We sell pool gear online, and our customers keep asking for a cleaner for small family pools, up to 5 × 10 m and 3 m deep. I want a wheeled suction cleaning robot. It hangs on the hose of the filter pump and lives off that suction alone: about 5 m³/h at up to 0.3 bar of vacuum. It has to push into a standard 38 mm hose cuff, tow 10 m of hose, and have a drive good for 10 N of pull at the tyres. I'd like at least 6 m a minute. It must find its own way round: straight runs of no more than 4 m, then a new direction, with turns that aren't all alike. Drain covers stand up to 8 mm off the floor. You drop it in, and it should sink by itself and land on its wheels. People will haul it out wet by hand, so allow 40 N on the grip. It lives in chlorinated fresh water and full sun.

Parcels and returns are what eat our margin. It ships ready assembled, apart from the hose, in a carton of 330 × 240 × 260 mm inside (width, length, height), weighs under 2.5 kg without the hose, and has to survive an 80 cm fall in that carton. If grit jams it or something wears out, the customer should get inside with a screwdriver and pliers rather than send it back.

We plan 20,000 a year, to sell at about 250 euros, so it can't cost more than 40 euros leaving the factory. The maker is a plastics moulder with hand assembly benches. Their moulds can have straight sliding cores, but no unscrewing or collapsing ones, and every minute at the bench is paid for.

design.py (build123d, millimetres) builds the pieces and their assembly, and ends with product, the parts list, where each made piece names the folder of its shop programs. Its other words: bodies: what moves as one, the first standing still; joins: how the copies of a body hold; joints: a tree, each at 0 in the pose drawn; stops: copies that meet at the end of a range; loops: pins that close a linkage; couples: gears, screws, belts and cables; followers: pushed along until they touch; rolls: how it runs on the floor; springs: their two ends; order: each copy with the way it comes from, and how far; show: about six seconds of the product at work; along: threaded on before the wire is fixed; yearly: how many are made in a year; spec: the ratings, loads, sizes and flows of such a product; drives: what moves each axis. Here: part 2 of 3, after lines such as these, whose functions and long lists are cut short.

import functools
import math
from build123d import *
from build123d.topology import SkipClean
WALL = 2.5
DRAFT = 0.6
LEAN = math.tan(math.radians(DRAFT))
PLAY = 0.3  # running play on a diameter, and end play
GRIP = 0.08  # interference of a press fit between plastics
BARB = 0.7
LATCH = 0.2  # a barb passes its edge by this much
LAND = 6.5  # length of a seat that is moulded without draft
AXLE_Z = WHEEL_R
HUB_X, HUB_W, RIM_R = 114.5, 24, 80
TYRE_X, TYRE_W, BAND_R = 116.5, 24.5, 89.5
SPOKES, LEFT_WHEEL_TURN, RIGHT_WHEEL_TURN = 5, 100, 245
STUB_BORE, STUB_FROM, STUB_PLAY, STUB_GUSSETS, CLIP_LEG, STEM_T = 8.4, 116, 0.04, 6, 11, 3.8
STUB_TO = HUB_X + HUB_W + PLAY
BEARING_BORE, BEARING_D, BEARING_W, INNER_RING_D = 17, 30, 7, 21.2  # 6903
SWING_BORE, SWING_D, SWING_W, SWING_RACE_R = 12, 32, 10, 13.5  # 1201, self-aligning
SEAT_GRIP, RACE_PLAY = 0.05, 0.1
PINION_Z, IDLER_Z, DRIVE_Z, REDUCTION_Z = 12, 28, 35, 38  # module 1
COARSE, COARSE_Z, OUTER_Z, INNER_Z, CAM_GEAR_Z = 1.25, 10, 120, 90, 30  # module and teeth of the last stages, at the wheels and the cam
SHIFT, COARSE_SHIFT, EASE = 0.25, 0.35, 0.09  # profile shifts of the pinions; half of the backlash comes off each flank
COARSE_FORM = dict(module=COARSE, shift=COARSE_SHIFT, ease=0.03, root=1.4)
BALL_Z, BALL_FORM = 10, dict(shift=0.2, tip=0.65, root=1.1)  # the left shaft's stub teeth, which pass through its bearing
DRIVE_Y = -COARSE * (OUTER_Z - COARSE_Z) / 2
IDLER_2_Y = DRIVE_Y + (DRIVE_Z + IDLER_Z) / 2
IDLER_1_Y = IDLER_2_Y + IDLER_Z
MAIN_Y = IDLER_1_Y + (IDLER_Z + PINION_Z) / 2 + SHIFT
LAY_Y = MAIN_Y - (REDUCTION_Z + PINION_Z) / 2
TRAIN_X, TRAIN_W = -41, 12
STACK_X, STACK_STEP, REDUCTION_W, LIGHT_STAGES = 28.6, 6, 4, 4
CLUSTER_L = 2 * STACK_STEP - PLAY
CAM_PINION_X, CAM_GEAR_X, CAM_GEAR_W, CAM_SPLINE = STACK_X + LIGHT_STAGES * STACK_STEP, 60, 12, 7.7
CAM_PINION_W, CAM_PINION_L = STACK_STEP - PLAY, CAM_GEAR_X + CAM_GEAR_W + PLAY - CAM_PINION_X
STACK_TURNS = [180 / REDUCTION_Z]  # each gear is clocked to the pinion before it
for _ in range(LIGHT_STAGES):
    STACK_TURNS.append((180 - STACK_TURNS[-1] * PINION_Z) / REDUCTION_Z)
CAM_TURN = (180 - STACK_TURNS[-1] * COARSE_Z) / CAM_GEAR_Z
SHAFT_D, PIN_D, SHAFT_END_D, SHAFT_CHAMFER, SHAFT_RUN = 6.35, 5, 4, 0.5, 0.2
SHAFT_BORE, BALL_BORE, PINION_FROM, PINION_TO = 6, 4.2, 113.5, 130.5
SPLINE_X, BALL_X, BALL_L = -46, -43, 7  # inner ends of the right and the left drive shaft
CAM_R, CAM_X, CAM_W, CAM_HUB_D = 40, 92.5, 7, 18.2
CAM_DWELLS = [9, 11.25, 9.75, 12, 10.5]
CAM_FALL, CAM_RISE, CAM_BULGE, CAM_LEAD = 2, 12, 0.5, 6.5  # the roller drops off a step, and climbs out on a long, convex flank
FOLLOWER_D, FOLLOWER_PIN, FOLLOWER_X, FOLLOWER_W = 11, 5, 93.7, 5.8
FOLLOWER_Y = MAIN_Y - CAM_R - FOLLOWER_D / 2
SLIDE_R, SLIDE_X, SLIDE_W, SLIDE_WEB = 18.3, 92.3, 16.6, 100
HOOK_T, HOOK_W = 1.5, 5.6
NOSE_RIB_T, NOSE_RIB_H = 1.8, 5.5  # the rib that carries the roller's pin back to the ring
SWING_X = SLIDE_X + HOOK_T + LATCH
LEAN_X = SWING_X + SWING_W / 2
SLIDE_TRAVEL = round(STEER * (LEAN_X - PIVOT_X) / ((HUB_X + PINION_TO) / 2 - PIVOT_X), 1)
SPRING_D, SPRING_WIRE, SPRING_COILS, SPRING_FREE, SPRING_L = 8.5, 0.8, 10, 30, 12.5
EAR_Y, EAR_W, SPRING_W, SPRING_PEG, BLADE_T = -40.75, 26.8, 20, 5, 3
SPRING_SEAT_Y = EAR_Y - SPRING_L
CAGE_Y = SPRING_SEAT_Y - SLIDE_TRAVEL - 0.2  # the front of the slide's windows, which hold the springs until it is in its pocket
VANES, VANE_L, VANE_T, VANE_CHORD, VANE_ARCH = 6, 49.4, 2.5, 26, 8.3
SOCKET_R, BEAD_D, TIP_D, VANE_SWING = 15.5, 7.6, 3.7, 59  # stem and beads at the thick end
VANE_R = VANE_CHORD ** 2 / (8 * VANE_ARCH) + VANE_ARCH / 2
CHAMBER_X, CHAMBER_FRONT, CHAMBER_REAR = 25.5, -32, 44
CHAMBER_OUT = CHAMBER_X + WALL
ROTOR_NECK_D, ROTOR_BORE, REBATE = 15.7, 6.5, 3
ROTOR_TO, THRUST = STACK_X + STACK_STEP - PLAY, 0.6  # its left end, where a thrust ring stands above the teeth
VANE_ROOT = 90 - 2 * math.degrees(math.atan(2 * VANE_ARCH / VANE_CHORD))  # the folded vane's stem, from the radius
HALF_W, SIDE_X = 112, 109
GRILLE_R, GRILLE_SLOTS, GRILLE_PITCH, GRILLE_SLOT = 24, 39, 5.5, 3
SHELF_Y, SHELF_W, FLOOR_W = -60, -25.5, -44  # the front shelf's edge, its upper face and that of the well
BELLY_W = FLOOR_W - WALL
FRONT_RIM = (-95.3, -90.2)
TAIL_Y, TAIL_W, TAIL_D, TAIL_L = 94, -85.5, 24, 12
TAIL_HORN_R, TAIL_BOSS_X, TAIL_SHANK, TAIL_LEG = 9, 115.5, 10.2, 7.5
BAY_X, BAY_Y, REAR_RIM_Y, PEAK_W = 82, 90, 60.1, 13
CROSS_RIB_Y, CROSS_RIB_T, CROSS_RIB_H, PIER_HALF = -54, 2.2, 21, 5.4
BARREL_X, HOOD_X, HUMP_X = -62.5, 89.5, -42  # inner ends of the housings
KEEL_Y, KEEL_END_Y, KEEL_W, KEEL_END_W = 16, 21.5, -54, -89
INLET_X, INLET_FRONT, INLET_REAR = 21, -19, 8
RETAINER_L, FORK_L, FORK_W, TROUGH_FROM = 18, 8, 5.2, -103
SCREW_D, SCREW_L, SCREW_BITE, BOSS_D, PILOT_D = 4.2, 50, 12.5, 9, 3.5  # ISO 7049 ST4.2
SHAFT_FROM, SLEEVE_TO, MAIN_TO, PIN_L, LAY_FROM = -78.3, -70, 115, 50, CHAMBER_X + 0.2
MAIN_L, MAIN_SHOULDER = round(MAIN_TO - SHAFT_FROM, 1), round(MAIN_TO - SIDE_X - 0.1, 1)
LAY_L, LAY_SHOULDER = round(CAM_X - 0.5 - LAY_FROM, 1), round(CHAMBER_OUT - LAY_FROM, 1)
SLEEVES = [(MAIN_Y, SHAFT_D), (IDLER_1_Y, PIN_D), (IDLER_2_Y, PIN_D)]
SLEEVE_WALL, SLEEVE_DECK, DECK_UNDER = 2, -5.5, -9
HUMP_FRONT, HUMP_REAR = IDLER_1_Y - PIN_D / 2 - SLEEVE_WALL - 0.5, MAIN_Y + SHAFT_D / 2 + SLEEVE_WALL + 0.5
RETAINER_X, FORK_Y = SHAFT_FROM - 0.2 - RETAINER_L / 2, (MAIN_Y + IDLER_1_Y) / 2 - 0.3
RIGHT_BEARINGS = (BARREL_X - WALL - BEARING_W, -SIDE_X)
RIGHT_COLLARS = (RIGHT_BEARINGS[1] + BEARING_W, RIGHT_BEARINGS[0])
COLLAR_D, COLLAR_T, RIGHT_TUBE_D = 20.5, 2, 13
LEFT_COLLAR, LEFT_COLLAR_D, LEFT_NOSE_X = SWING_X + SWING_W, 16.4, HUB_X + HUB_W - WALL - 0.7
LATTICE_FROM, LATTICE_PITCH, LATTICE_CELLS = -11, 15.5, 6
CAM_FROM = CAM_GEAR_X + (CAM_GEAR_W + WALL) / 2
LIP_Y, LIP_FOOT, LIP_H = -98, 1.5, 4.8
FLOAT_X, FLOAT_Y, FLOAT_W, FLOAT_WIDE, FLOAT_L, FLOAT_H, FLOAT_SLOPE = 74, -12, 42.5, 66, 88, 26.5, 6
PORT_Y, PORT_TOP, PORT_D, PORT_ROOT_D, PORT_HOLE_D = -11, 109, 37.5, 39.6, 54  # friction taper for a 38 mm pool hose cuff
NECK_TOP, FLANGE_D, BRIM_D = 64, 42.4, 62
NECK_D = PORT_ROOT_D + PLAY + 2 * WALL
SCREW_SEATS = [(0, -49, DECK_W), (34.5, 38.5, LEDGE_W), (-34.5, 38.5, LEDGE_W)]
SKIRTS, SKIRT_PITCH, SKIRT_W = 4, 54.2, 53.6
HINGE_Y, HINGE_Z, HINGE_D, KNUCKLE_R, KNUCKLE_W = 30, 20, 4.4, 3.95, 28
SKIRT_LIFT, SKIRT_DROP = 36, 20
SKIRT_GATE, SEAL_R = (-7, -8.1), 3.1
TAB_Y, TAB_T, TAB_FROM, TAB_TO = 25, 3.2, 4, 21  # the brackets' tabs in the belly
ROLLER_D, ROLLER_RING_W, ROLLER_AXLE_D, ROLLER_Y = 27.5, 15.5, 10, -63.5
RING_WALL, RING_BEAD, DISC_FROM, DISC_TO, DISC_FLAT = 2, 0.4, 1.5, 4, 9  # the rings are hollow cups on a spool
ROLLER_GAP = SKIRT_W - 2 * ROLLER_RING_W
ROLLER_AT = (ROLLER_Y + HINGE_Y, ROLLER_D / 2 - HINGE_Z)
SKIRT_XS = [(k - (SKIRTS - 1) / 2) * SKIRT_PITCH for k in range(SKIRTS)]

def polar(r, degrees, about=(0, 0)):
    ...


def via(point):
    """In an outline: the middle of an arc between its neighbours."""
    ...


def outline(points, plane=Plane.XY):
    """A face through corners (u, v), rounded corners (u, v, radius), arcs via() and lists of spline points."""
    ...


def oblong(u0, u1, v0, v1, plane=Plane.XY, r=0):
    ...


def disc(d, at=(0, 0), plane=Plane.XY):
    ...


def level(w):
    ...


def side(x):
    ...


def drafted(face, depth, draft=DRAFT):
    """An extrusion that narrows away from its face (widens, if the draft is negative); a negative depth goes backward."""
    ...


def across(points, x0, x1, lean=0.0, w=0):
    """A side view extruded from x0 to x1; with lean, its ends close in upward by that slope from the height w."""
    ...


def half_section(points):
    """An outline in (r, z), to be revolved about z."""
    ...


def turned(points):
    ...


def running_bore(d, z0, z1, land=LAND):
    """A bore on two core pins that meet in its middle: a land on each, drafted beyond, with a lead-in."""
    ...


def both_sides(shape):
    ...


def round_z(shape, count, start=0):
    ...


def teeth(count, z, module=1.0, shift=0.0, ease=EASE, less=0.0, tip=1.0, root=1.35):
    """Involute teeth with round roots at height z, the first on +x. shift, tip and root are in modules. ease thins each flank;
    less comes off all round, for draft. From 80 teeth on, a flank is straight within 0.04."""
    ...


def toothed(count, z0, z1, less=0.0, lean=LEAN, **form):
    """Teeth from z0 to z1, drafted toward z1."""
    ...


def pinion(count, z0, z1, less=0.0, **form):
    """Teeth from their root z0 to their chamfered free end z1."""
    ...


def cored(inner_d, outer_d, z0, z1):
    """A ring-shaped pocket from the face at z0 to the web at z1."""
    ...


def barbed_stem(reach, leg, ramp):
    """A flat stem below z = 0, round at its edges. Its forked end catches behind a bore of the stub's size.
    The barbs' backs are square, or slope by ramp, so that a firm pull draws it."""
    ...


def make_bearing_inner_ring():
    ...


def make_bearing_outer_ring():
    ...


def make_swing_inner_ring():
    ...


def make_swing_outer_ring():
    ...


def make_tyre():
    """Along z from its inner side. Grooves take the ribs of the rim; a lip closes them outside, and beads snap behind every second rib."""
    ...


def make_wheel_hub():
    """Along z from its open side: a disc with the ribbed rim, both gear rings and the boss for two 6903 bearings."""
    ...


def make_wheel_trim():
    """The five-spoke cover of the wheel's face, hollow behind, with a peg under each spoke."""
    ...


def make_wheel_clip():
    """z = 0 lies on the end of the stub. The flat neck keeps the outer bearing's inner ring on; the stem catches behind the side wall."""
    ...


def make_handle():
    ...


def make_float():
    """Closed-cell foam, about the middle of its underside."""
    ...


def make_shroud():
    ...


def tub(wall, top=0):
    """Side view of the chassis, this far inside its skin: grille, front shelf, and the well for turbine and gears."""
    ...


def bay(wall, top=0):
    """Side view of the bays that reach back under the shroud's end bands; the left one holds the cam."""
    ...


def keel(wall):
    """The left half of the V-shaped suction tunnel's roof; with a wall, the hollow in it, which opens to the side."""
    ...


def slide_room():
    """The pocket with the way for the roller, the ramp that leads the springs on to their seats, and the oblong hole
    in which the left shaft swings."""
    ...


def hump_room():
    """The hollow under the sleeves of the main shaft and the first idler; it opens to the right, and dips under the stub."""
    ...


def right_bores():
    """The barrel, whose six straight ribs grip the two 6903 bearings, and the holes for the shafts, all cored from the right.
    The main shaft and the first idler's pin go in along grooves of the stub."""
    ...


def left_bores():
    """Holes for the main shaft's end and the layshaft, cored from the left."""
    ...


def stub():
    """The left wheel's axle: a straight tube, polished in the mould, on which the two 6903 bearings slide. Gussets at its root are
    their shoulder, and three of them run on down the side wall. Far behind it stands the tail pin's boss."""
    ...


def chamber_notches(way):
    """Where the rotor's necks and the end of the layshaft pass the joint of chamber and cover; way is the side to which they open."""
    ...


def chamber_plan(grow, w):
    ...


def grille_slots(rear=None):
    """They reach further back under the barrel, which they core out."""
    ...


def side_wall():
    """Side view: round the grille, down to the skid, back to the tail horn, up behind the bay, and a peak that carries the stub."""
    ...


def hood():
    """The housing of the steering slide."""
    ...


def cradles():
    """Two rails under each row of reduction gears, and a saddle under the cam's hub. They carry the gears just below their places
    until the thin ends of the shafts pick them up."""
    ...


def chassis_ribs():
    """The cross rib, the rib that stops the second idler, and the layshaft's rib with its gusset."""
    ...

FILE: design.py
def make_chassis():
    inner, barrel_r, shelf, floor = SIDE_X + 0.3, BEARING_D / 2 + WALL, SHELF_W - 1, FLOOR_W - 1
    front = DRIVE_Y - GRILLE_R - 2
    box = lambda y0, y1, w0, w1, slope=0: [(y0, w0), (y1 + slope, w0), (y1, w1), (y0, w1)]
    with BuildPart() as chassis:
        # tub with its bays, side walls and rear rim; it stays solid where the bearings are housed
        add([across(tub(0), -HALF_W + 1, HALF_W - 1), *both_sides(across(bay(0), BAY_X, HALF_W - 1, -LEAN))])
        add(both_sides(across(side_wall(), SIDE_X - 0.4, HALF_W + 3, -LEAN).split(side(HALF_W), Keep.BOTTOM)))
        add(across(box(CHAMBER_REAR + 1, REAR_RIM_Y, -WALL, 0, -0.1), -BAY_X - 1, BAY_X + 1))
        with BuildPart(mode=Mode.SUBTRACT):
            add([across(tub(WALL, 20), -inner, inner, -LEAN), *both_sides(across(bay(WALL, 20), BAY_X + WALL, inner, -LEAN))])
            add([across(box(front, DRIVE_Y + barrel_r, -30, 0, 0.3), -HALF_W, BARREL_X, LEAN),
                 across(box(front, EAR_Y, -30, 0), HOOD_X, HALF_W, LEAN)], mode=Mode.SUBTRACT)

        # grille
        add(across(box(*FRONT_RIM, -1, LIP_FOOT), -HALF_W, HALF_W))
        add(grille_slots(), mode=Mode.SUBTRACT)

        # housings of the drive bearings
        add(side(0) * Pos(DRIVE_Y, 0) * turned([(0, -SIDE_X), (barrel_r, -SIDE_X), (barrel_r, BARREL_X - 0.2), (0, BARREL_X)]))
        add(hood())

        # turbine chamber and ribs
        with BuildPart():
            add(drafted(oblong(-CHAMBER_OUT, CHAMBER_OUT, CHAMBER_FRONT - WALL, CHAMBER_REAR + 1), shelf, -DRAFT))
            add(across(box(CHAMBER_FRONT - 1, CHAMBER_REAR + 1, floor, SHELF_W), -CHAMBER_OUT, CHAMBER_OUT, LEAN))
            add(drafted(chamber_plan(0, 0), FLOOR_W - 2), mode=Mode.SUBTRACT)
        add(chassis_ribs() + cradles())

        # sleeves for the main shaft and the idler pins; in their open troughs lie the retainer and the ends by which pliers draw them
        with BuildPart():
            hump = [(HUMP_FRONT - 0.4, floor), (HUMP_REAR + 0.4, floor), (HUMP_REAR, SLEEVE_DECK), (HUMP_FRONT, SLEEVE_DECK)]
            add(across(hump, -HALF_W + 1.5, HUMP_X, LEAN))
            for y, d in SLEEVES:
                r, foot = (d / 2 + SLEEVE_WALL, SLEEVE_DECK - 1) if y > IDLER_2_Y else (d / 2 + WALL, shelf)
                sleeve = [(y - r + LEAN * foot, foot), (y + r - LEAN * foot, foot), (y + r, 0), via((y, r)), (y - r, 0)]
                add(across(sleeve, -HALF_W + 1.5, HUMP_X, LEAN))
            extrude(oblong(TROUGH_FROM, SLEEVE_TO, IDLER_2_Y - 8, HUMP_REAR + 2), 8, taper=-1, mode=Mode.SUBTRACT)
            extrude(oblong(-HALF_W, -SIDE_X + 0.3, IDLER_2_Y - 8, IDLER_2_Y + 8), 8, mode=Mode.SUBTRACT)

        # screw bosses, cored from below; the rear ones stand on hollow piers
        for x, y, seat in SCREW_SEATS:
            top, foot = seat - SCREW_L + SCREW_BITE, (-1 if x else shelf)
            if x:
                span = lambda x0, x1: sorted(math.copysign(v, x) for v in (x0, x1))
                add(drafted(oblong(*span(CHAMBER_OUT - 1, abs(x) + PIER_HALF), y - PIER_HALF, CHAMBER_REAR + 1), floor, -DRAFT))
                hollow = oblong(*span(CHAMBER_OUT + 0.7, abs(x) + PIER_HALF - 2), y - PIER_HALF + 1.9,
                                CHAMBER_REAR - 0.3, level(BELLY_W - 1))
                extrude(hollow, -BELLY_W - 1.5, taper=DRAFT, mode=Mode.SUBTRACT)
            cored_to = top - SCREW_BITE - 4.5
            add(drafted(disc(BOSS_D, (x, y), level(top)), foot - top, -DRAFT))
            add([drafted(disc(PILOT_D, (x, y), level(top)), -SCREW_BITE - 2),
                 drafted(disc(BOSS_D / 2, (x, y), level(cored_to)), foot - 3 - cored_to, -DRAFT)], mode=Mode.SUBTRACT)

        # axles, and the boss for the main shaft's end
        add([half for part in stub() for half in both_sides(part)])
        extrude(disc(SHAFT_END_D + 5, (MAIN_Y, 0), side(HALF_W - 1)), MAIN_TO - HALF_W + 1, taper=1)

        # belly: the tunnel, the inlet, and slots for the brackets' tabs
        add(both_sides(keel(0)))
        with BuildSketch(level(FLOOR_W + 0.01)):
            add(oblong(-INLET_X, INLET_X, INLET_FRONT, INLET_REAR))
            with Locations(*[(x, 0) for x in SKIRT_XS]), GridLocations(TAB_FROM + TAB_TO, 2 * TAB_Y, 2, 2):
                Rectangle(TAB_TO - TAB_FROM, TAB_T + 0.2)
        extrude(amount=-WALL - 0.1, mode=Mode.SUBTRACT)

        # the hollow under the second idler's sleeve, the cover's rebate, and the slot for the retainer's fork
        hollow = oblong(-SIDE_X + 1, HUMP_X - 2, IDLER_2_Y - 2.7, IDLER_2_Y + 2.6, level(SLEEVE_DECK - 0.5))
        add([drafted(hollow, SHELF_W - WALL - SLEEVE_DECK, -DRAFT),
             drafted(chamber_plan(WALL / 2, -REBATE), REBATE, 0),
             drafted(Pos(RETAINER_X, FORK_Y) * oblong(-FORK_L / 2 - 0.1, FORK_L / 2 + 0.1, -FORK_W / 2 - 0.1, FORK_W / 2 + 0.1),
                     DECK_UNDER - 1, 0)], mode=Mode.SUBTRACT)

        # all that is cored from the sides
        for cutters in ([*both_sides(keel(WALL)), hump_room(), *chamber_notches(1)], slide_room(), right_bores(), left_bores()):
            add(cutters, mode=Mode.SUBTRACT)
    return chassis.part


# ---------------------------------------------------------------- turbine

def cover_section(wall, foot):
    """Side view of the cover: an arch that stands off centre over the rotor."""
    front, rear = CHAMBER_FRONT - wall, CHAMBER_REAR + wall
    return [(front, foot), (rear, foot), (rear - 0.05, 2), via(((front + rear) / 2, (rear - front) / 2)), (front + 0.05, 2)]


def make_turbine_cover():
    with BuildPart() as cover:
        add(across(cover_section(WALL, 0), -CHAMBER_OUT, CHAMBER_OUT, LEAN))
        extrude(chamber_plan((WALL + GRIP) / 2, 0), 0.2 - REBATE)
        add(Pos(0, PORT_Y) * turned([(0, 5), (NECK_D / 2 + 0.8, 5), (NECK_D / 2, NECK_TOP), (0, NECK_TOP)]))
        add(across(cover_section(0, -REBATE - 1), -CHAMBER_X, CHAMBER_X, LEAN), mode=Mode.SUBTRACT)
        bore = NECK_D / 2 - WALL
        add(Pos(0, PORT_Y) * turned([(0, 4), (bore + 0.8, 4), (bore, NECK_TOP - 0.5), (bore + 0.5, NECK_TOP),
                                     (0, NECK_TOP)]), mode=Mode.SUBTRACT)
        add(chamber_notches(-1), mode=Mode.SUBTRACT)
    return cover.part


def make_hose_swivel():
    """The hose port. Its flange stands on z = 0, the top of the cover's neck."""
    top, r = PORT_TOP - NECK_TOP, PORT_ROOT_D / 2
    with BuildPart() as swivel:
        revolve(half_section([(r - 1.9, -8), (r - 0.6, -8), (r - 0.1, -7.3), (r, 0), (FLANGE_D / 2, 0), (FLANGE_D / 2, WALL), (r, WALL),
                              (r - 0.1, 12), (PORT_D / 2, top, 0.8), (PORT_D / 2 - 2.1, top, 0.8)]))
    return swivel.part


def make_swivel_ring():
    """Solvent-welded to the neck, it holds the port's flange with end play; z = 0 lies on the neck.
    Its brim lies under the shroud's deck, so that a pull on the hose can't lift the turbine cover out of its rebate."""
    r, seat, room, hole = NECK_D / 2 + WALL, NECK_D / 2 + 0.04, WALL + PLAY, PORT_ROOT_D / 2 + PLAY
    with BuildPart() as ring:
        revolve(half_section([(seat + 0.5, -4), (r - 0.15, -4), (r, room, 1), (BRIM_D / 2, room), (BRIM_D / 2 - 0.05, room + WALL),
                              (hole + 0.05, room + WALL), (hole, room), (FLANGE_D / 2 + 0.7, room), (FLANGE_D / 2 + 0.75, 0),
                              (seat, 0), (seat + 0.05, -3.4)]))
    return ring.part


def make_turbine_hub():
    """Six arms with open sockets between two pinions, along z about its middle. The sockets open out toward +z as the vanes' beads do,
    so that their lips catch 0.9 mm all along. The bore is drilled straight, and carries the rotor under both pinions."""
    half, taper, socket = VANE_L / 2, LEAN * VANE_L, (SOCKET_R, 0)
    bore, lip, stem = (BEAD_D + PLAY) / 2 - taper, BEAD_D / 2 + 2, VANE_T / 2 - taper + 0.09
    edge = lambda r, swing, way: polar(r, VANE_ROOT - swing + math.degrees(math.asin(r / 2 / VANE_R) + way * math.asin(stem / r)), socket)
    root, web = ROTOR_NECK_D / 2 - 2, 1.6
    waist = SOCKET_R - math.sqrt(lip ** 2 - web ** 2)
    arm = outline([(root, -web), (waist, -web), via(polar(lip, 250, socket)), edge(lip, VANE_SWING, -1), edge(bore, VANE_SWING, -1),
                   via(polar(bore, 180, socket)), edge(bore, 0, 1), edge(lip, 0, 1), via(polar(lip, 110, socket)), (waist, web),
                   (root, web)], level(-half))
    neck = CHAMBER_OUT + 0.3
    with BuildPart() as hub:
        for end in (-neck, neck):
            extrude(disc(ROTOR_NECK_D, plane=level(-half)), end + half, taper=DRAFT)
        add(round_z(drafted(arm, VANE_L), VANES))
        add([pinion(PINION_Z, neck, ROTOR_TO - THRUST, shift=SHIFT), pinion(PINION_Z, -neck, HUMP_X + PLAY, -0.07, shift=SHIFT)])
        extrude(disc(SHAFT_D + 2.4, plane=level(ROTOR_TO - THRUST)), THRUST, taper=8)
        add(running_bore(ROTOR_BORE, HUMP_X + PLAY, ROTOR_TO, ROTOR_TO - HUMP_X), mode=Mode.SUBTRACT)
    return hub.part


def make_vane():
    """The root bead lies on z; folded, the vane reaches along y and arches toward +x. It thins toward -z, the end that goes in first.
    A groove cores the bead's back."""
    centre, half, ends = (VANE_ARCH - VANE_R, VANE_CHORD / 2), 90 - VANE_ROOT, ((VANE_L / 2, 0), (-VANE_L / 2, LEAN * VANE_L))
    arch = lambda r, way: [polar(r, -way * half, centre), via(polar(r, 0, centre)), polar(r, way * half, centre)]
    with BuildPart() as vane:
        loft([outline(arch(VANE_R + VANE_T / 2 - less, 1) + arch(VANE_R - VANE_T / 2 + less, -1), level(z)) for z, less in ends])
        for d, y in ((BEAD_D, 0), (TIP_D, VANE_CHORD)):
            extrude(disc(d, (0, y), level(VANE_L / 2)), -VANE_L, taper=DRAFT)
        loft([Rot(0, 0, VANE_ROOT) * oblong(-BEAD_D, 0.6 + less, -1 - less, 1 + less, level(z), 0.9) for z, less in ends],
             mode=Mode.SUBTRACT)
    return vane.part


def throat_mouth(grow, w):
    half, front, rear = 13 + grow, INLET_FRONT + 2.2 - grow, INLET_REAR - 2.2 + grow
    return outline([(-half, front), (half, front), (half, rear - half), via((0, rear)), (-half, rear - half)], level(w))


def make_throat():
    """The removable mouth: a tray under the inlet, with a D-shaped nozzle and a clip on each side. Suction holds it to its seat."""
    half, front, rear, middle = CHAMBER_OUT - 0.5, INLET_FRONT - 3.5, KEEL_Y, (INLET_FRONT + INLET_REAR) / 2
    leg = [(INLET_X - 1.65, KEEL_W + 1), (INLET_X - 0.2, KEEL_W + 1), (INLET_X - 0.1, FLOOR_W - 0.1), (INLET_X + 0.6, FLOOR_W + 0.9),
           (INLET_X + 0.6, FLOOR_W + 1.2), (INLET_X - 0.5, FLOOR_W + 3.1), (INLET_X - 1.3, FLOOR_W + 3.1)]
    with BuildPart() as throat:
        extrude(oblong(-half, half, front, rear, level(BELLY_W), 3), KEEL_W - BELLY_W, taper=1)
        extrude(oblong(2 - half, half - 2, front + 2, rear - 2, level(BELLY_W), 1.5), KEEL_W + 2 - BELLY_W, taper=1, mode=Mode.SUBTRACT)
        extrude(throat_mouth(2.1, KEEL_W + 1), FLOOR_W - KEEL_W - 1, taper=DRAFT)
        extrude(throat_mouth(0, FLOOR_W), KEEL_W - FLOOR_W, taper=-1.5, mode=Mode.SUBTRACT)
        add(both_sides(drafted(oblong(INLET_X - 0.2, INLET_X + 1.8, middle - 5.3, middle + 5.3, level(KEEL_W)), 2, 2)), mode=Mode.SUBTRACT)
        add(both_sides(drafted(outline(leg, Plane.XZ.offset(-middle - 6)), 12,
                               0) & drafted(oblong(0, 30, middle - 5, middle + 5, level(KEEL_W)), 15, 3)))
    return throat.part


# ---------------------------------------------------------------- wheel drive

def steel_shaft(length, shoulder):
    """Quarter-inch bar with a thin end at z = 0, which leads it through the gears."""
    with BuildPart() as shaft:
        Cylinder(SHAFT_END_D / 2, length, align=(Align.CENTER, Align.CENTER, Align.MIN))
        extrude(disc(SHAFT_D, plane=level(shoulder)), length - shoulder)
        rims = shaft.edges().filter_by(GeomType.CIRCLE)
        chamfer([rims.sort_by(Axis.Z)[0], *rims.group_by(SortBy.RADIUS)[-1]], SHAFT_CHAMFER)
    return shaft.part


def make_main_shaft():
    """Its shoulder stops on the left side wall."""
    return steel_shaft(MAIN_L, MAIN_SHOULDER)


def make_layshaft():
    """Its thin end lies between chamber and cover, and the cam's face keeps it there."""
    return steel_shaft(LAY_L, LAY_SHOULDER)


def make_idler_pin():
    with BuildPart() as pin:
        Cylinder(PIN_D / 2, PIN_L, align=(Align.CENTER, Align.CENTER, Align.MIN))
        chamfer(pin.edges().filter_by(GeomType.CIRCLE), SHAFT_CHAMFER)
    return pin.part


def make_shaft_retainer():
    """Lies in the three troughs behind the ends of the shafts, square tab rearward. Its fork catches under the sleeves' deck."""
    middle, catch, half = side(RETAINER_X), DECK_UNDER - LATCH, FORK_W / 2
    leg = [(half - 1.3, 1), (half - 1.3, catch - 2.5), (half - 0.4, catch - 2.5), (half + BARB, catch - 0.5), (half + BARB, catch),
           (half, catch), (half, 1)]
    with BuildPart() as retainer:
        add(drafted(oblong(IDLER_2_Y - 5, HUMP_REAR, 0, WALL, middle), RETAINER_L / 2))
        add(drafted(oblong(HUMP_REAR - 1, HUMP_REAR + 5, 0, WALL, middle), 3))
        add([drafted(oblong(y - 1, y + 1, -2.1, 1, middle), RETAINER_L / 2) for y, d in SLEEVES])
        add([drafted(outline([(FORK_Y + way * u, w) for u, w in leg], middle), FORK_L / 2) for way in (-1, 1)])
        mirror(about=middle)
    return retainer.part


def make_idler_gear():
    hub_d = PIN_D + 5
    with BuildPart() as idler:
        add(toothed(IDLER_Z, 0, TRAIN_W, -LEAN * TRAIN_W / 2))
        add([cored(hub_d, IDLER_Z - 7, 0, (TRAIN_W - WALL) / 2),
             cored(hub_d, IDLER_Z - 7, TRAIN_W, (TRAIN_W + WALL) / 2)], mode=Mode.SUBTRACT)
        extrude([disc(hub_d - 0.5, plane=level(z)) for z in (HUMP_X + PLAY - TRAIN_X, TRAIN_W)], TRAIN_X - HUMP_X - PLAY)
        add(running_bore(PIN_D + SHAFT_RUN, HUMP_X + PLAY - TRAIN_X, TRAIN_W + TRAIN_X - HUMP_X - PLAY), mode=Mode.SUBTRACT)
    return idler.part


def make_drive_gear():
    """z = 0 is the right face of the teeth. The long hub is a push fit on the right shaft's tapered spline.
    The short socket for the left shaft has play, so that the shaft can swing."""
    hub_d, hub_from, mouth = 19, BARREL_X + PLAY - TRAIN_X, BALL_X + BALL_L - 0.6 - TRAIN_X
    spline_end = LEAN * (SPLINE_X - BARREL_X + 0.5)
    with BuildPart() as gear:
        add(toothed(DRIVE_Z, TRAIN_W, 0, -LEAN * TRAIN_W / 2))
        add([cored(hub_d, DRIVE_Z - 7, 0, (TRAIN_W - WALL) / 2),
             cored(hub_d, DRIVE_Z - 7, TRAIN_W, (TRAIN_W + WALL) / 2)], mode=Mode.SUBTRACT)
        extrude(disc(hub_d), hub_from, taper=DRAFT)
        add([toothed(PINION_Z, SPLINE_X + 0.2 - TRAIN_X, hub_from - 1, spline_end - 0.02, -LEAN, shift=SHIFT),
             toothed(BALL_Z, BALL_X - 0.2 - TRAIN_X, mouth + 0.5, -0.13, -LEAN, **BALL_FORM)], mode=Mode.SUBTRACT)
        funnel = SWING_BORE / 2 + 0.5
        revolve(half_section([(0, mouth - 0.7), (funnel - 2.3, mouth - 0.7), (funnel, mouth + 0.3), (funnel + 0.3, TRAIN_W - 0.5),
                              (funnel + 0.8, TRAIN_W), (0, TRAIN_W)]), mode=Mode.SUBTRACT)
    return gear.part


def ring_rib(core_r, r, z0, z1):
    """Half section of a rib round a shaft that is parted along its axis."""
    return [(core_r, z0 - 0.03), (r - 0.3, z0), (r, z0 + 0.3), (r, z1 - 0.3), (r - 0.3, z1), (core_r, z1 + 0.03)]


def make_right_drive_shaft():
    """z is the product's x: wheel pinion, a tube with ring ribs as seats for two 6903 bearings, their collars, and the spline."""
    r, seat, collar, (a, b) = RIGHT_TUBE_D / 2, (BEARING_BORE + SEAT_GRIP) / 2, COLLAR_D / 2, RIGHT_COLLARS
    t, spline_from = COLLAR_T, BARREL_X - 0.5
    with BuildPart() as shaft:
        revolve(half_section([(0, -PINION_FROM), (LEFT_COLLAR_D / 2, -PINION_FROM), (LEFT_COLLAR_D / 2, t - PINION_FROM),
                              (r, t + 0.03 - PINION_FROM), *ring_rib(r, seat, a - BEARING_W, a - BEARING_W + t + 0.5),
                              *ring_rib(r, seat, a - t, a)[:3], (seat, a), (collar, a + 0.02), (collar, a + t - 0.5), (r, a + t),
                              (r, b - t), (collar, b - t + 0.5), (collar, b - 0.02), (seat, b), *ring_rib(r, seat, b, b + t)[3:],
                              *ring_rib(r, seat, b + BEARING_W - t - 0.5, b + BEARING_W)[:4],
                              (PINION_Z / 2 + 1.4, spline_from), (0, spline_from)]))
        add([pinion(COARSE_Z, -PINION_FROM, -PINION_TO, -0.1, **COARSE_FORM), pinion(PINION_Z, spline_from, SPLINE_X, shift=SHIFT)])
        add(right_shaft_bores(), mode=Mode.SUBTRACT)
    return shaft.part


def core_pin(d, z0, z1):
    return drafted(disc(d, plane=level(z0)), z1 - z0)


def right_shaft_bores():
    middle = sum(RIGHT_COLLARS) / 2
    return [core_pin(SHAFT_BORE + 0.5, -PINION_TO, middle - 1.2), core_pin(SHAFT_BORE + 0.5, SPLINE_X, middle + 1.2)]


def left_shaft_bores():
    return [core_pin(BALL_BORE, BALL_X, LATTICE_FROM - 1.5),
            core_pin(SHAFT_BORE, LEFT_NOSE_X, LATTICE_FROM + LATTICE_PITCH * LATTICE_CELLS + 1.5)]


def make_left_drive_shaft():
    """z is the product's x: the toothed end on which it swings, a lattice body, the seat of its 1201 bearing, collar and wheel pinion.
    The wheel's web stands before its nose."""
    seat, body, collar, t = (SWING_BORE + SEAT_GRIP) / 2, SWING_BORE / 2 - 0.1, LEFT_COLLAR_D / 2, COLLAR_T
    cells = []
    for k in range(LATTICE_CELLS + 1):
        z, p, inner = LATTICE_FROM + k * LATTICE_PITCH, LATTICE_PITCH, k < LATTICE_CELLS
        cells += [[(0, z + 1.6), (3, z + p / 2), (0, z + p - 1.6), (-3, z + p / 2)]] * inner
        cells += [[(way * 1.5, z), (way * 3.9, z - 5 * (k > 0)), (way * 3.9, z + 5 * inner)] for way in (-1, 1)]
    with BuildPart() as shaft:
        revolve(half_section([(0, BALL_X + BALL_L), (body, BALL_X + BALL_L), (body, SWING_X - 0.5), (seat, SWING_X), (seat, LEFT_COLLAR),
                              (collar, LEFT_COLLAR + 0.02), (collar, LEFT_COLLAR + t - 0.5), (seat + 0.5, LEFT_COLLAR + t),
                              (seat + 0.5, PINION_FROM - t), (collar, PINION_FROM - t + 0.5), (collar, PINION_FROM), (0, PINION_FROM)]))
        add([pinion(COARSE_Z, PINION_FROM, PINION_TO, -0.1, **COARSE_FORM), pinion(BALL_Z, BALL_X + BALL_L, BALL_X, **BALL_FORM)])
        extrude(disc(SHAFT_BORE + 3, plane=level(PINION_TO)), LEFT_NOSE_X - PINION_TO, taper=1)
        add([drafted(outline(cell, Plane.XZ.offset(way * 1.1)), way * body, -DRAFT) for cell in cells
             for way in (-1, 1)] + left_shaft_bores(), mode=Mode.SUBTRACT)
    return shaft.part


# ---------------------------------------------------------------- steering

def make_reduction_gear():
    """A wheel on z = 0 with a pinion on top. It is of acetal, because plain nylon swells tight in water."""
    with BuildPart() as gear:
        extrude(teeth(REDUCTION_Z, 0, shift=-SHIFT), REDUCTION_W)
        add(cored(SHAFT_D + 5, REDUCTION_Z - 8, 0, REDUCTION_W - WALL), mode=Mode.SUBTRACT)
        extrude(teeth(PINION_Z, REDUCTION_W, shift=SHIFT), CLUSTER_L - REDUCTION_W)
        add(running_bore(SHAFT_D + SHAFT_RUN, 0, CLUSTER_L), mode=Mode.SUBTRACT)
    return gear.part


def make_cam_pinion():
    """The fifth reduction gear: a wider wheel on z = 0, and a long, coarse pinion."""
    with BuildPart() as gear:
        add(toothed(REDUCTION_Z, 0, CAM_PINION_W, shift=-SHIFT))
        add(cored(SHAFT_D + 5, REDUCTION_Z - 8, 0, CAM_PINION_W - WALL), mode=Mode.SUBTRACT)
        add(toothed(COARSE_Z, CAM_PINION_W, CAM_PINION_L, -LEAN * (CAM_PINION_L - CAM_PINION_W) / 2, **COARSE_FORM))
        add(running_bore(SHAFT_D + SHAFT_RUN, 0, CAM_PINION_L), mode=Mode.SUBTRACT)
    return gear.part


def make_cam_gear():
    """z is the product's x. The cam's hub stands on its web, on a spline. The 1 N m of a rise gives about 16 MPa in its teeth."""
    hub_d, rim_d, hub_from = SHAFT_D + 5, COARSE * (CAM_GEAR_Z - 7.5), CAM_PINION_X + STACK_STEP
    face, spline_to = CAM_GEAR_X + CAM_GEAR_W, CAM_FROM + CAM_SPLINE
    with BuildPart() as gear:
        add(toothed(CAM_GEAR_Z, face, CAM_GEAR_X, -LEAN * CAM_GEAR_W / 2, module=COARSE, shift=-COARSE_SHIFT, ease=0.12))
        add([cored(hub_d, rim_d, CAM_GEAR_X, CAM_FROM - WALL), drafted(disc(rim_d, plane=level(face)), CAM_FROM - face, 1.5)],
            mode=Mode.SUBTRACT)
        extrude(disc(hub_d - 0.5, plane=level(CAM_GEAR_X)), hub_from - CAM_GEAR_X)
        extrude(teeth(PINION_Z, CAM_FROM, shift=SHIFT), CAM_SPLINE)
        add(running_bore(SHAFT_D + SHAFT_RUN, hub_from, spline_to), mode=Mode.SUBTRACT)
    return gear.part


def cam_outline(z):
    """The large radius, with five notches of unlike length and like runs between them.
    The cam turns clockwise, and the roller stands at 180 degrees, just ahead of the first."""
    low, points, start = CAM_R - SLIDE_TRAVEL, [], 180 + CAM_LEAD - CAM_TURN
    run = (360 - sum(CAM_DWELLS)) / len(CAM_DWELLS) - CAM_FALL - CAM_RISE
    for dwell in CAM_DWELLS:
        bottom = start + CAM_FALL
        rise = bottom + dwell
        points += [(*polar(CAM_R, start), 1), polar(low, bottom), via(polar(low, (bottom + rise) / 2)), polar(low, rise),
                   via(polar((CAM_R + low) / 2 + CAM_BULGE, rise + CAM_RISE / 2)), polar(CAM_R, rise + CAM_RISE),
                   via(polar(CAM_R, rise + CAM_RISE + run / 2))]
        start = rise + CAM_RISE + run
    return outline(points, level(z))


def make_steering_cam():
    """z is the product's x. Its tapered socket is a push fit on the cam gear's spline, and deep enough for that gear's gate scar."""
    spline_end, funnel = LEAN * CAM_SPLINE, PINION_Z / 2 + 1.6
    with BuildPart() as cam:
        extrude(cam_outline(CAM_X), CAM_W)
        with BuildSketch(level(CAM_X + WALL)):
            add(cam_outline(0))
            offset(amount=-WALL)
        extrude(amount=CAM_W, mode=Mode.SUBTRACT)
        extrude(disc(SHAFT_D + 5.5, plane=level(CAM_X + WALL)), SIDE_X - 0.2 - CAM_X - WALL, taper=1)
        extrude(disc(CAM_HUB_D, plane=level(CAM_X)), CAM_FROM - CAM_X, taper=DRAFT)
        extrude(disc(PINION_Z - 2.5, plane=level(CAM_FROM)), CAM_X - CAM_FROM, taper=1, mode=Mode.SUBTRACT)
        add(toothed(PINION_Z, CAM_FROM, CAM_FROM + CAM_SPLINE + 0.8, 0.02 - spline_end, shift=SHIFT), mode=Mode.SUBTRACT)
        revolve(half_section([(0, CAM_FROM), (funnel, CAM_FROM), (funnel - 3, CAM_FROM + 1), (0, CAM_FROM + 1)]), mode=Mode.SUBTRACT)
        add(running_bore(SHAFT_D + SHAFT_RUN, CAM_X, SIDE_X - 0.2), mode=Mode.SUBTRACT)
    return cam.part


def hook_windows():
    """The ways by which the mould reaches the ledges of the slide's hooks: two for the bearing, and one for the roller."""
    seat, half, tread = SWING_D / 2, HOOK_W / 2 + 0.2, FOLLOWER_Y - DRIVE_Y - FOLLOWER_D / 2
    window = lambda *ends: Solid.make_loft([end.outer_wire() for end in ends], ruled=True)
    bearing = window(oblong(-half, half, seat - 2, seat + 0.45, level(SLIDE_X + HOOK_T)),
                     oblong(-half - 1.1, half + 1.1, seat - 3.1, seat + 0.66, level(SLIDE_X + SLIDE_W + 0.1)))
    roller = window(oblong(tread - 0.4, tread + 1.1, -half, half, level(FOLLOWER_X - LATCH)),
                    oblong(tread - 0.9, tread + 1.6, -half - 0.5, half + 0.5, level(SLIDE_WEB + WALL + 0.1)))
    return [*round_z(bearing, 2), roller]

def make_steering_slide():
    """About the bearing's centre, z is the product's x: a ring, and a web with the roller's pin and a window for each spring.
    Behind the pin a rib runs round the web's nose, and past the hook's window to the ring.
    The 1201 bearing snaps in between the ring's shoulder and two hooks, and the roller behind a third.
    Each spring stands on a peg and bears on two prongs, until the pocket's blade passes between them and takes it over."""
    ear, cage, nose, web_to = EAR_Y - DRIVE_Y, CAGE_Y - DRIVE_Y, FOLLOWER_Y - DRIVE_Y, SLIDE_WEB + WALL
    seat, shoulder, tread = SWING_D / 2, SWING_X + SWING_W, nose - FOLLOWER_D / 2
    hole, room, peg, prong = seat - 1.7, SPRING_D / 2 + 0.25, SPRING_D / 2 - SPRING_WIRE - 0.35, SLIDE_R + BLADE_T + 0.4
    hook = outline([(seat + 1, SLIDE_X), (seat + 0.2, SLIDE_X), (seat - BARB, SLIDE_X + HOOK_T - 0.3), (seat - BARB, SLIDE_X + HOOK_T),
                    (seat + 1, SLIDE_X + HOOK_T)], side(-HOOK_W / 2))
    ledge = FOLLOWER_X - LATCH
    roller_hook = outline([(tread - 2.1, SLIDE_WEB), (tread - 1.5, SLIDE_X), (tread - 0.1, SLIDE_X), (tread + 0.9, ledge - 0.3),
                           (tread + 0.9, ledge), (tread - 0.3, ledge), (tread - 0.3, SLIDE_WEB)], Plane.XZ.offset(-HOOK_W / 2))
    half = [(0, SLIDE_R), (cage, SLIDE_R), (cage, SPRING_W - room), (ear, SPRING_W - room), (ear, SPRING_W - peg),
            (ear - SPRING_PEG, SPRING_W - peg + 0.6), (ear - SPRING_PEG, SPRING_W + peg - 0.6), (ear, SPRING_W + peg),
            (ear, SPRING_W + room), (cage, SPRING_W + room), (cage, prong), (cage - WALL, prong), (cage - WALL, EAR_W),
            (ear + WALL, EAR_W), (ear + WALL, 7), (nose, 4)]
    round_nose = lambda flank: [*flank, via((nose + 4, 0)), *((u, -v) for u, v in flank[::-1])]
    with BuildPart() as slide:
        extrude(outline([*round_nose(half), via((-SLIDE_R, 0))], level(SLIDE_WEB)), WALL)
        with BuildSketch(level(web_to)):
            add(outline(round_nose([(hole, half[-2][1]), *half[-2:]])))
            offset(amount=-NOSE_RIB_T, mode=Mode.SUBTRACT)
        extrude(amount=NOSE_RIB_H, taper=1)
        for z0, z1 in ((SLIDE_WEB, SLIDE_X), (web_to, SLIDE_X + SLIDE_W)):
            extrude(disc(2 * SLIDE_R, plane=level(z0)), z1 - z0, taper=0.8)
            extrude([oblong(ear, ear + WALL, way * 6, way * EAR_W, level(z0)) for way in (-1, 1)], math.copysign(3, z1 - z0))
        roots = slide.edges().filter_by_position(Axis.Z, web_to, web_to).filter_by_position(Axis.Y, -SLIDE_R / 2, SLIDE_R / 2)
        fillet(roots.filter_by_position(Axis.X, hole, nose + 3).filter_by(lambda edge: edge.is_interior), NOSE_RIB_T / 2)
        add(Pos(nose, 0) * turned([(0, FOLLOWER_X - 0.5), (FOLLOWER_PIN / 2 - 0.4, FOLLOWER_X - 0.5), (FOLLOWER_PIN / 2, FOLLOWER_X),
                                   (FOLLOWER_PIN / 2, SLIDE_WEB), (0, SLIDE_WEB)]))
        revolve(half_section([(0, SLIDE_X), (seat + 0.7, SLIDE_X), (seat + 0.3, SLIDE_X + 0.5), (seat + 0.15, shoulder - LAND - 0.3),
                              (seat, shoulder - LAND), (seat, shoulder), (hole, shoulder), (hole, shoulder + 2), (seat, shoulder + 2),
                              (seat + 0.1, SLIDE_X + SLIDE_W), (0, SLIDE_X + SLIDE_W)]), mode=Mode.SUBTRACT)
        add([*round_z(drafted(hook, HOOK_W, 0), 2), drafted(roller_hook, HOOK_W, 0)])
        add(hook_windows(), mode=Mode.SUBTRACT)
    return slide.part


def make_cam_roller():
    """Its end play leaves room for the gate's scar."""
    length, bore, r = FOLLOWER_W, (FOLLOWER_PIN + SHAFT_RUN) / 2, FOLLOWER_D / 2
    with BuildPart() as roller:
        revolve(half_section([(bore, 0), (r - 0.3, 0), (r, 0.3), (r, length - 0.4), (r - 0.4, length), (bore, length)]))
    return roller.part


def make_steering_spring():
    with BuildPart() as spring:
        with BuildSketch():
            Circle(SPRING_D / 2)
            Circle(SPRING_D / 2 - SPRING_WIRE, mode=Mode.SUBTRACT)
        extrude(amount=SPRING_L)
    return spring.part


# ---------------------------------------------------------------- tail rollers

def tail_roller_bore():
    """It has its lead-in outside, and a square edge at z = 0 for the pin's barbs."""
    r = (STUB_BORE + 0.1) / 2
    return turned([(0, 0), (r, 0), (r + LEAN * TAIL_L, TAIL_L - 0.5), (r + 0.6, TAIL_L), (0, TAIL_L)])


def make_tail_roller():
    r, hub_d, half = TAIL_D / 2, STUB_BORE + 4.2, TAIL_L / 2
    with BuildPart() as roller:
        revolve(half_section([(0, 0), (r - 0.15, 0, 1), (r, half), (r - 0.15, TAIL_L, 1), (0, TAIL_L)]))
        add([cored(hub_d, TAIL_D - 4.4, 0, half - 1), cored(hub_d, TAIL_D - 4.4, TAIL_L, half + 1), tail_roller_bore()], mode=Mode.SUBTRACT)
    return roller.part


def make_tail_pin():
    """Its head lies on z = 0, outside the tail horn. The flat shank fills the boss, and the barbs catch behind the roller."""
    r, shank = TAIL_SHANK / 2 + 2, TAIL_BOSS_X - SIDE_X
    with BuildPart() as pin:
        revolve(half_section([(0, 0), (r, 0.07), (r, 1.6, 0.6), (0, 2.2)]))
        extrude(outline([(-TAIL_SHANK / 2, 0.5), (-TAIL_SHANK / 2, 0.3 - shank, 0.8), (TAIL_SHANK / 2, 0.3 - shank, 0.8),
                         (TAIL_SHANK / 2, 0.5)], Plane.XZ), STEM_T / 2, both=True)
        add(barbed_stem(shank + TAIL_L + PLAY, TAIL_LEG, 0))
    return pin.part


# ---------------------------------------------------------------- skirts: side views about the hinge, outward is -x, z runs along the hinge

def skirt_plate(*toe):
    """Side view of a skirt's plate: the part that front and rear skirts share, and its own toe.
    A ridge at its root runs close round the bracket, and shuts the hinge against the suction."""
    return outline([polar(SEAL_R + 0.5, 275), polar(SEAL_R + 0.5, 256), (-2.6, -5.4), via((-7.5, -6.9)), (-14.2, -11.2), *toe,
                    (-12.6, -13.2), via((-6.6, -9.3)), (0.3, -7.6)])


def bracket_side():
    """Side view of the bracket's plate: upright under the belly, curving forward to a lip, with a tongue over the knuckle."""
    top, front, rear = AXLE_Z + BELLY_W - HINGE_Z, HINGE_Y - TAB_Y - TAB_T / 2, HINGE_Y - TAB_Y + TAB_T / 2
    return [(-4.8, 6.3), (-4.8, 7.6), via((1.5, 14)), (front, 23), (front, top - 2.3, 1.5), (front - 5, top - 2.1), (front - 5, top - 0.06),
            (front, top), (rear, top), (rear, 21), via((4.5, 12)), (1.1, 6.2), (0.7, KNUCKLE_R + 0.45), (-1.1, KNUCKLE_R + 0.45),
            (-1.3, 6.2)]


def make_skirt_bracket():
    top, front, half = AXLE_Z + BELLY_W - HINGE_Z, HINGE_Y - TAB_Y - TAB_T / 2, SKIRT_W / 2
    cheek_from, catch = KNUCKLE_W / 2 + PLAY, top + WALL + LATCH
    upper_stop, lower_stop = polar(8.2, 229.5 - SKIRT_LIFT), [polar(r, angle + SKIRT_DROP) for r, angle in ((3.5, 275.5), (7.6, 272.5))]
    seal = [polar(SEAL_R, 222), via(polar(SEAL_R, 246)), (0, -SEAL_R)]
    cheek = [(-3.5, 7), (-4.2, 2), (-8.3, -0.5), upper_stop, *seal, *lower_stop, (5.4, -6.9), (4.3, 0), (1, 7)]
    shell = [(-1.6, 7), *seal, (2.3, -SEAL_R - 0.05), (1.2, -1), (0.7, 7)]
    face_on = Plane.YZ.offset(front)
    ends = lambda solid: [solid, solid.mirror(Plane.XY)]
    wedge = lambda x, z0, z1: drafted(outline([(x - 15, z0 + 0.25), (x, z0), (x + 15, z0 + 0.25), (x + 15, z1 - 0.25), (x, z1),
                                               (x - 15, z1 - 0.25)], Plane.XZ.offset(-60)), 80, 0)
    with BuildPart() as bracket:
        extrude(outline(bracket_side()), half, both=True)
        window = oblong(top - 11, top + 1, TAB_TO - 4.8, TAB_TO + 1.3, face_on)
        add(ends(drafted(window, 4, 0) + drafted(window, -6, -1)), mode=Mode.SUBTRACT)
        add(ends(drafted(outline([(top, TAB_FROM + 0.1), (catch + 2, TAB_FROM + 0.1), (catch + 2.8, TAB_FROM + 1),
                                  (catch + 2.8, TAB_TO - 4.8), (top, TAB_TO - 4.8)], face_on), TAB_T, 0)))
        add(ends(drafted(outline([(top - 11, TAB_TO - 3.2), (catch + 2.8, TAB_TO - 2.6), (catch + 2.8, TAB_TO - 1),
                                  (catch + 0.4, TAB_TO + BARB), (catch, TAB_TO + BARB), (catch, TAB_TO - 0.1),
                                  (top - 11, TAB_TO - 0.1)], face_on), TAB_T, 0)))
        Cylinder(HINGE_D / 2, 2 * cheek_from + 1)
        add(ends(drafted(outline(cheek, level(cheek_from)), TAB_T, 0) & wedge(0.5, cheek_from, cheek_from + TAB_T)))
        add(ends(drafted(outline(shell, level(cheek_from + 1)), half - cheek_from - 1, 0)))
        add(wedge(front + TAB_T / 2, -half, half), mode=Mode.INTERSECT)
    return bracket.part


def knuckle():
    """The open clip that snaps on the bracket's pin, with its neck to the plate."""
    bore = (HINGE_D + PLAY) / 2
    spread = math.degrees(math.asin((HINGE_D - 0.6) / 2 / bore))
    return outline([polar(bore, spread), via((-bore, 0)), polar(bore, -spread), polar(KNUCKLE_R, 12 - spread), via(polar(KNUCKLE_R, -65)),
                    polar(KNUCKLE_R, -88), (-0.2, -6.5), (-3.6, -7), polar(KNUCKLE_R, 235), via((-KNUCKLE_R, 0.5)),
                    polar(KNUCKLE_R, spread - 12)])


def make_front_skirt():
    """A plate that falls to the floor behind the roller, with a clip and a shoe that lie between the roller's rings."""
    at = lambda r, a: polar(r, a, ROLLER_AT)
    bore, shoe = (ROLLER_AXLE_D + PLAY) / 2, ROLLER_D / 2 - 0.9
    spread = math.degrees(math.asin((ROLLER_AXLE_D - 0.8) / 2 / bore))
    plate = skirt_plate(via((-18.6, -14.9)), (-23.4, -16.8), (-23, -19.2), via((-17.4, -17.1)))
    arm = outline([at(bore, 135 - spread), via(at(bore, -45)), at(bore, 135 + spread), at(bore + 2, 200), at(shoe - 2, 212), at(shoe, 204),
                   via(at(shoe, 250)), at(shoe, 290), (-22, -18), (-13.4, -12.2), (-11.5, -10), at(bore + 2.3, 0), via(at(bore + 2.3, 40)),
                   at(bore + 2.3, 142 - spread)])
    cell = outline([at(bore + 2.3, 226), at(shoe - 2.3, 228), via(at(shoe - 2.3, 260)), at(shoe - 2.3, 292), (-23.7, -16.1), (-19, -14.5),
                    (-15.9, -11.9), (-16.2, -11.1), at(bore + 2.3, -20), via(at(bore + 2.3, 280))])
    with BuildPart() as skirt:
        for face, width in ((plate, SKIRT_W), (knuckle(), KNUCKLE_W), (arm, ROLLER_GAP - 2 * PLAY)):
            add(drafted(face, width / 2))
        add(drafted(cell, ROLLER_GAP / 2 - PLAY, -DRAFT), mode=Mode.SUBTRACT)
        mirror(about=Plane.XY)
    return skirt.part


def make_rear_skirt():
    """A plain flap that trails on the floor, with an upturned toe"""
    plate = skirt_plate(via((-31, -17.3)), (-46, -14.8), (-47, -17.1), via((-31, -19.9)))
    with BuildPart() as skirt:
        for face, width in ((plate, SKIRT_W), (knuckle(), KNUCKLE_W)):
            add(drafted(face, width / 2))
        mirror(about=Plane.XY)
    return skirt.part


def spool_bores():
    return [drafted(disc(5.4, plane=level(way * (ROLLER_GAP / 2 + DISC_TO))), -way * (ROLLER_GAP / 2 + DISC_TO - 1), 1) for way in (-1, 1)]


def make_roller_spool():
    """The roller's axle, with a disc at each end that carries a ring. Two flats on each disc let the ring flood."""
    r, half = ROLLER_D / 2 - RING_WALL + GRIP / 2, ROLLER_GAP / 2
    with BuildPart() as spool:
        revolve(half_section([(0, 0), (ROLLER_AXLE_D / 2, 0), (ROLLER_AXLE_D / 2, half - 0.1), (r - 1, half + DISC_FROM - 0.08),
                              (r, half + DISC_FROM), (r, half + DISC_TO - 0.6), (r - 0.6, half + DISC_TO), (0, half + DISC_TO)]))
        mirror(about=Plane.XY)
        add(spool_bores(), mode=Mode.SUBTRACT)
        Box(ROLLER_D, 2 * DISC_FLAT, SKIRT_W, mode=Mode.INTERSECT)
    return spool.part


def make_roller_ring():
    """A cup, open at z = 0. It snaps over the spool's disc, which lies between a bead and a shoulder."""
    r, seat, floor = ROLLER_D / 2, ROLLER_D / 2 - RING_WALL, ROLLER_RING_W - RING_WALL
    with BuildPart() as ring:
        revolve(half_section([(seat + 0.2, 0), (r, 0, 0.6), (r - 0.16, ROLLER_RING_W, 1), (0, ROLLER_RING_W), (0, floor),
                              (seat - 1.1, floor, 1), (seat - 0.9, DISC_TO), (seat, DISC_TO), (seat, DISC_FROM - LATCH),
                              (seat - RING_BEAD, DISC_FROM - LATCH - 0.03), (seat - RING_BEAD, DISC_FROM - LATCH - 0.4)]))
    return ring.part


def make_screw():
    with BuildPart() as screw:
        revolve(half_section([(0, -SCREW_L), (0.4, -SCREW_L), (SCREW_D / 2, 0.8 * SCREW_D - SCREW_L), (SCREW_D / 2, 0), (4, 0), (4, 2),
                              via((3.6, 2.9)), (2.6, 3.4), (0, 3.4)]))
        extrude([oblong(-a, a, -b, b, level(3.4)) for a, b in ((2.2, 0.5), (0.5, 2.2))], -2, mode=Mode.SUBTRACT)
    return screw.part


# ---------------------------------------------------------------- assembly

BODY = Pos(0, 0, AXLE_Z)
VANE_OPEN = [11, 30.5, 56, VANE_SWING, VANE_SWING, 3.5]  # degrees by which the chamber lets each vane open, as the rotor stands
STACK_YS = [(LAY_Y, MAIN_Y)[k % 2] for k in range(LIGHT_STAGES)]
WHEELS = [(1, LEFT_WHEEL_TURN), (-1, RIGHT_WHEEL_TURN)]
SPRING_X = SLIDE_WEB + WALL / 2


def on_axis(x, y, turn=0, way=1, z=AXLE_Z):
    """Lays a piece's z along the product's x (or against it), and its x toward the rear, turned from there."""
    return Pos(x, y, z) * Plane.YZ.location * Rot(0, 0, turn) * Rot(90 - 90 * way, 0, 0)


def on_wheel(x):
    return [on_axis(way * x, 0, turn, way) for way, turn in WHEELS]


def on_hinge(x, rear=False):
    return Rot(0, 0, 180 * rear) * on_axis(-x if rear else x, -HINGE_Y, z=HINGE_Z)


def on_roller(x, way=1):
    return on_axis(x, ROLLER_Y, way=way, z=ROLLER_D / 2)


if __name__ == "__main__":
    tyre, wheel_hub, trim, clip = make_tyre(), make_wheel_hub(), make_wheel_trim(), make_wheel_clip()
    vane, idler, idler_pin, reduction_gear = make_vane(), make_idler_gear(), make_idler_pin(), make_reduction_gear()
    bracket, front_skirt, rear_skirt = make_skirt_bracket(), make_front_skirt(), make_rear_skirt()
    spool, ring, tail_roller, tail_pin = make_roller_spool(), make_roller_ring(), make_tail_roller(), make_tail_pin()
    inner_ring, outer_ring = make_bearing_inner_ring(), make_bearing_outer_ring()
    spring, screw, foam = make_steering_spring(), make_screw(), make_float()
    bearing_seats = [on_axis(x, DRIVE_Y) for x in RIGHT_BEARINGS] + on_wheel(STUB_FROM) + on_wheel(HUB_X + HUB_W - BEARING_W)
    assembly = Compound(children=[
        BODY * make_chassis(),  # Chassis-1
        BODY * make_shroud(),  # Shroud-1
        *[BODY * Pos(way * FLOAT_X, FLOAT_Y, FLOAT_W) * foam for way, _ in WHEELS],  # Float
        BODY * make_handle(),  # Handle-1
        *[BODY * Pos(*seat) * screw for seat in SCREW_SEATS],  # Screw
        BODY * make_turbine_cover(),  # Turbine cover-1
        BODY * Pos(0, PORT_Y, NECK_TOP) * make_hose_swivel(),  # Hose swivel-1
        BODY * Pos(0, PORT_Y, NECK_TOP) * make_swivel_ring(),  # Swivel ring-1
        BODY * make_throat(),  # Throat-1
        on_axis(0, MAIN_Y) * make_turbine_hub(),  # Turbine hub-1
        *[on_axis(0, MAIN_Y, 360 * k / VANES) * Pos(SOCKET_R, 0) * Rot(0, 0, -angle) * vane for k, angle in enumerate(VANE_OPEN)],  # Vane
        on_axis(MAIN_TO, MAIN_Y, way=-1) * make_main_shaft(),  # Main shaft-1
        on_axis(LAY_FROM, LAY_Y) * make_layshaft(),  # Layshaft-1
        *[on_axis(SHAFT_FROM, y) * idler_pin for y in (IDLER_1_Y, IDLER_2_Y)],  # Idler pin
        BODY * make_shaft_retainer(),  # Shaft retainer-1
        *[on_axis(TRAIN_X, y, turn) * idler for y, turn in ((IDLER_1_Y, 180 / IDLER_Z), (IDLER_2_Y, 0))],  # Idler gear
        on_axis(TRAIN_X, DRIVE_Y, 180) * make_drive_gear(),  # Drive gear-1
        on_axis(0, DRIVE_Y) * make_right_drive_shaft(),  # Right drive shaft-1
        on_axis(0, DRIVE_Y) * make_left_drive_shaft(),  # Left drive shaft-1
        *[place * inner_ring for place in bearing_seats],  # Bearing inner ring
        *[place * outer_ring for place in bearing_seats],  # Bearing outer ring
        on_axis(LEAN_X, DRIVE_Y) * make_swing_inner_ring(),  # Swing bearing inner ring-1
        on_axis(LEAN_X, DRIVE_Y) * make_swing_outer_ring(),  # Swing bearing outer ring-1
        *[on_axis(STACK_X + k * STACK_STEP, y, STACK_TURNS[k]) * reduction_gear for k, y in enumerate(STACK_YS)],  # Reduction gear
        on_axis(CAM_PINION_X, LAY_Y, STACK_TURNS[-1]) * make_cam_pinion(),  # Cam pinion-1
        on_axis(0, MAIN_Y, CAM_TURN) * make_cam_gear(),  # Cam gear-1
        on_axis(0, MAIN_Y, CAM_TURN) * make_steering_cam(),  # Steering cam-1
        on_axis(0, DRIVE_Y) * make_steering_slide(),  # Steering slide-1
        on_axis(FOLLOWER_X, FOLLOWER_Y) * make_cam_roller(),  # Cam roller-1
        *[BODY * Pos(SPRING_X, SPRING_SEAT_Y, way * SPRING_W) * Rot(-90, 0, 0) * spring for way in (1, -1)],  # Steering spring
        *[place * wheel_hub for place in on_wheel(HUB_X)],  # Wheel hub
        *[place * tyre for place in on_wheel(TYRE_X)],  # Tyre
        *[place * trim for place in on_wheel(HUB_X + HUB_W)],  # Wheel trim
        *[on_axis(way * STUB_TO, 0, 90, way) * clip for way, _ in WHEELS],  # Wheel clip
        *[on_axis(way * (SIDE_X - TAIL_L), TAIL_Y, 0, way, AXLE_Z + TAIL_W) * tail_roller for way, _ in WHEELS],  # Tail roller
        *[on_axis(way * TAIL_BOSS_X, TAIL_Y, 90, way, AXLE_Z + TAIL_W) * tail_pin for way, _ in WHEELS],  # Tail pin
        *[on_hinge(x, rear) * bracket for rear in (False, True) for x in SKIRT_XS],  # Skirt bracket
        *[on_hinge(x) * front_skirt for x in SKIRT_XS],  # Front skirt
        *[on_hinge(x, True) * rear_skirt for x in SKIRT_XS],  # Rear skirt
        *[on_roller(x) * spool for x in SKIRT_XS],  # Roller spool
        *[on_roller(x + way * ROLLER_GAP / 2, way) * ring for x in SKIRT_XS for way in (-1, 1)],  # Roller ring
    ])


WHITE, BLUE, DARK, PALE, CREAM = "#e9e3e2 plastic", "#12aaf5 plastic", "#424245 plastic", "#cfccd5 plastic", "#f2ecd8 plastic"
ACETAL, STEEL = "acetal (POM)", "stainless steel 316"
MADE = {
    "Chassis": ("ABS", DARK), "Shroud": ("ASA", WHITE), "Handle": ("ASA", BLUE), "Turbine cover": ("ABS", DARK),
    "Hose swivel": (ACETAL, PALE), "Swivel ring": ("ABS", DARK),
    "Throat": ("ABS", DARK), "Turbine hub": (ACETAL, CREAM), "Vane": ("PP", CREAM), "Main shaft": (STEEL, "stainless steel"),
    "Layshaft": (STEEL, "stainless steel"),
    "Shaft retainer": (ACETAL, CREAM), "Idler gear": (ACETAL, "white plastic"), "Drive gear": (ACETAL, "white plastic"),
    # The drive shafts must not swell in their bearings, as nylon would.
    "Right drive shaft": ("PBT-GF30", "black plastic"), "Left drive shaft": ("PBT-GF30", "black plastic"),
    "Reduction gear": (ACETAL, "white plastic"), "Cam pinion": ("PA6-GF30", "black plastic"), "Cam gear": (ACETAL, "white plastic"),
    "Steering cam": (ACETAL, "white plastic"), "Steering slide": (ACETAL, "white plastic"),
    "Cam roller": (ACETAL, "white plastic"),
    "Steering spring": ("stainless steel 304", "stainless steel"),
    "Wheel hub": (ACETAL, "#4c4c51 plastic"), "Tyre": ("TPU", BLUE),
    "Wheel trim": ("ASA", PALE),
    "Float": ("foam", "white plastic"),  # closed-cell, so that it takes up no water
    "Tail roller": ("HDPE", DARK), "Tail pin": (ACETAL, DARK),
    "Wheel clip": (ACETAL, PALE), "Skirt bracket": ("PP", DARK),
    "Front skirt": (ACETAL, DARK), "Rear skirt": (ACETAL, DARK),  # heavier than water, so that they drop
    "Roller spool": ("HDPE", DARK), "Roller ring": ("HDPE", DARK),
}
BEARING = "plastic ball bearing 6903, 17 x 30 x 7, acetal rings and glass balls"
SWING_BEARING = "plastic self-aligning ball bearing 1201, 12 x 32 x 10, acetal rings and glass balls"
RINGS = {"Bearing inner ring": (BEARING, 1.3), "Bearing outer ring": (BEARING, 3), "Swing bearing inner ring": (SWING_BEARING, 4.5),
         "Swing bearing outer ring": (SWING_BEARING, 3.5)}
X, Y, Z = [1, 0, 0], [0, 1, 0], [0, 0, 1]
BACK_X, BACK_Y, DOWN = [-1, 0, 0], [0, -1, 0], [0, 0, -1]
TURBINE_RPM, TURBINE_NM, PULL = 420, 0.08, 10  # 12 rpm at the wheels; newtons at the tyre for which the drive is rated
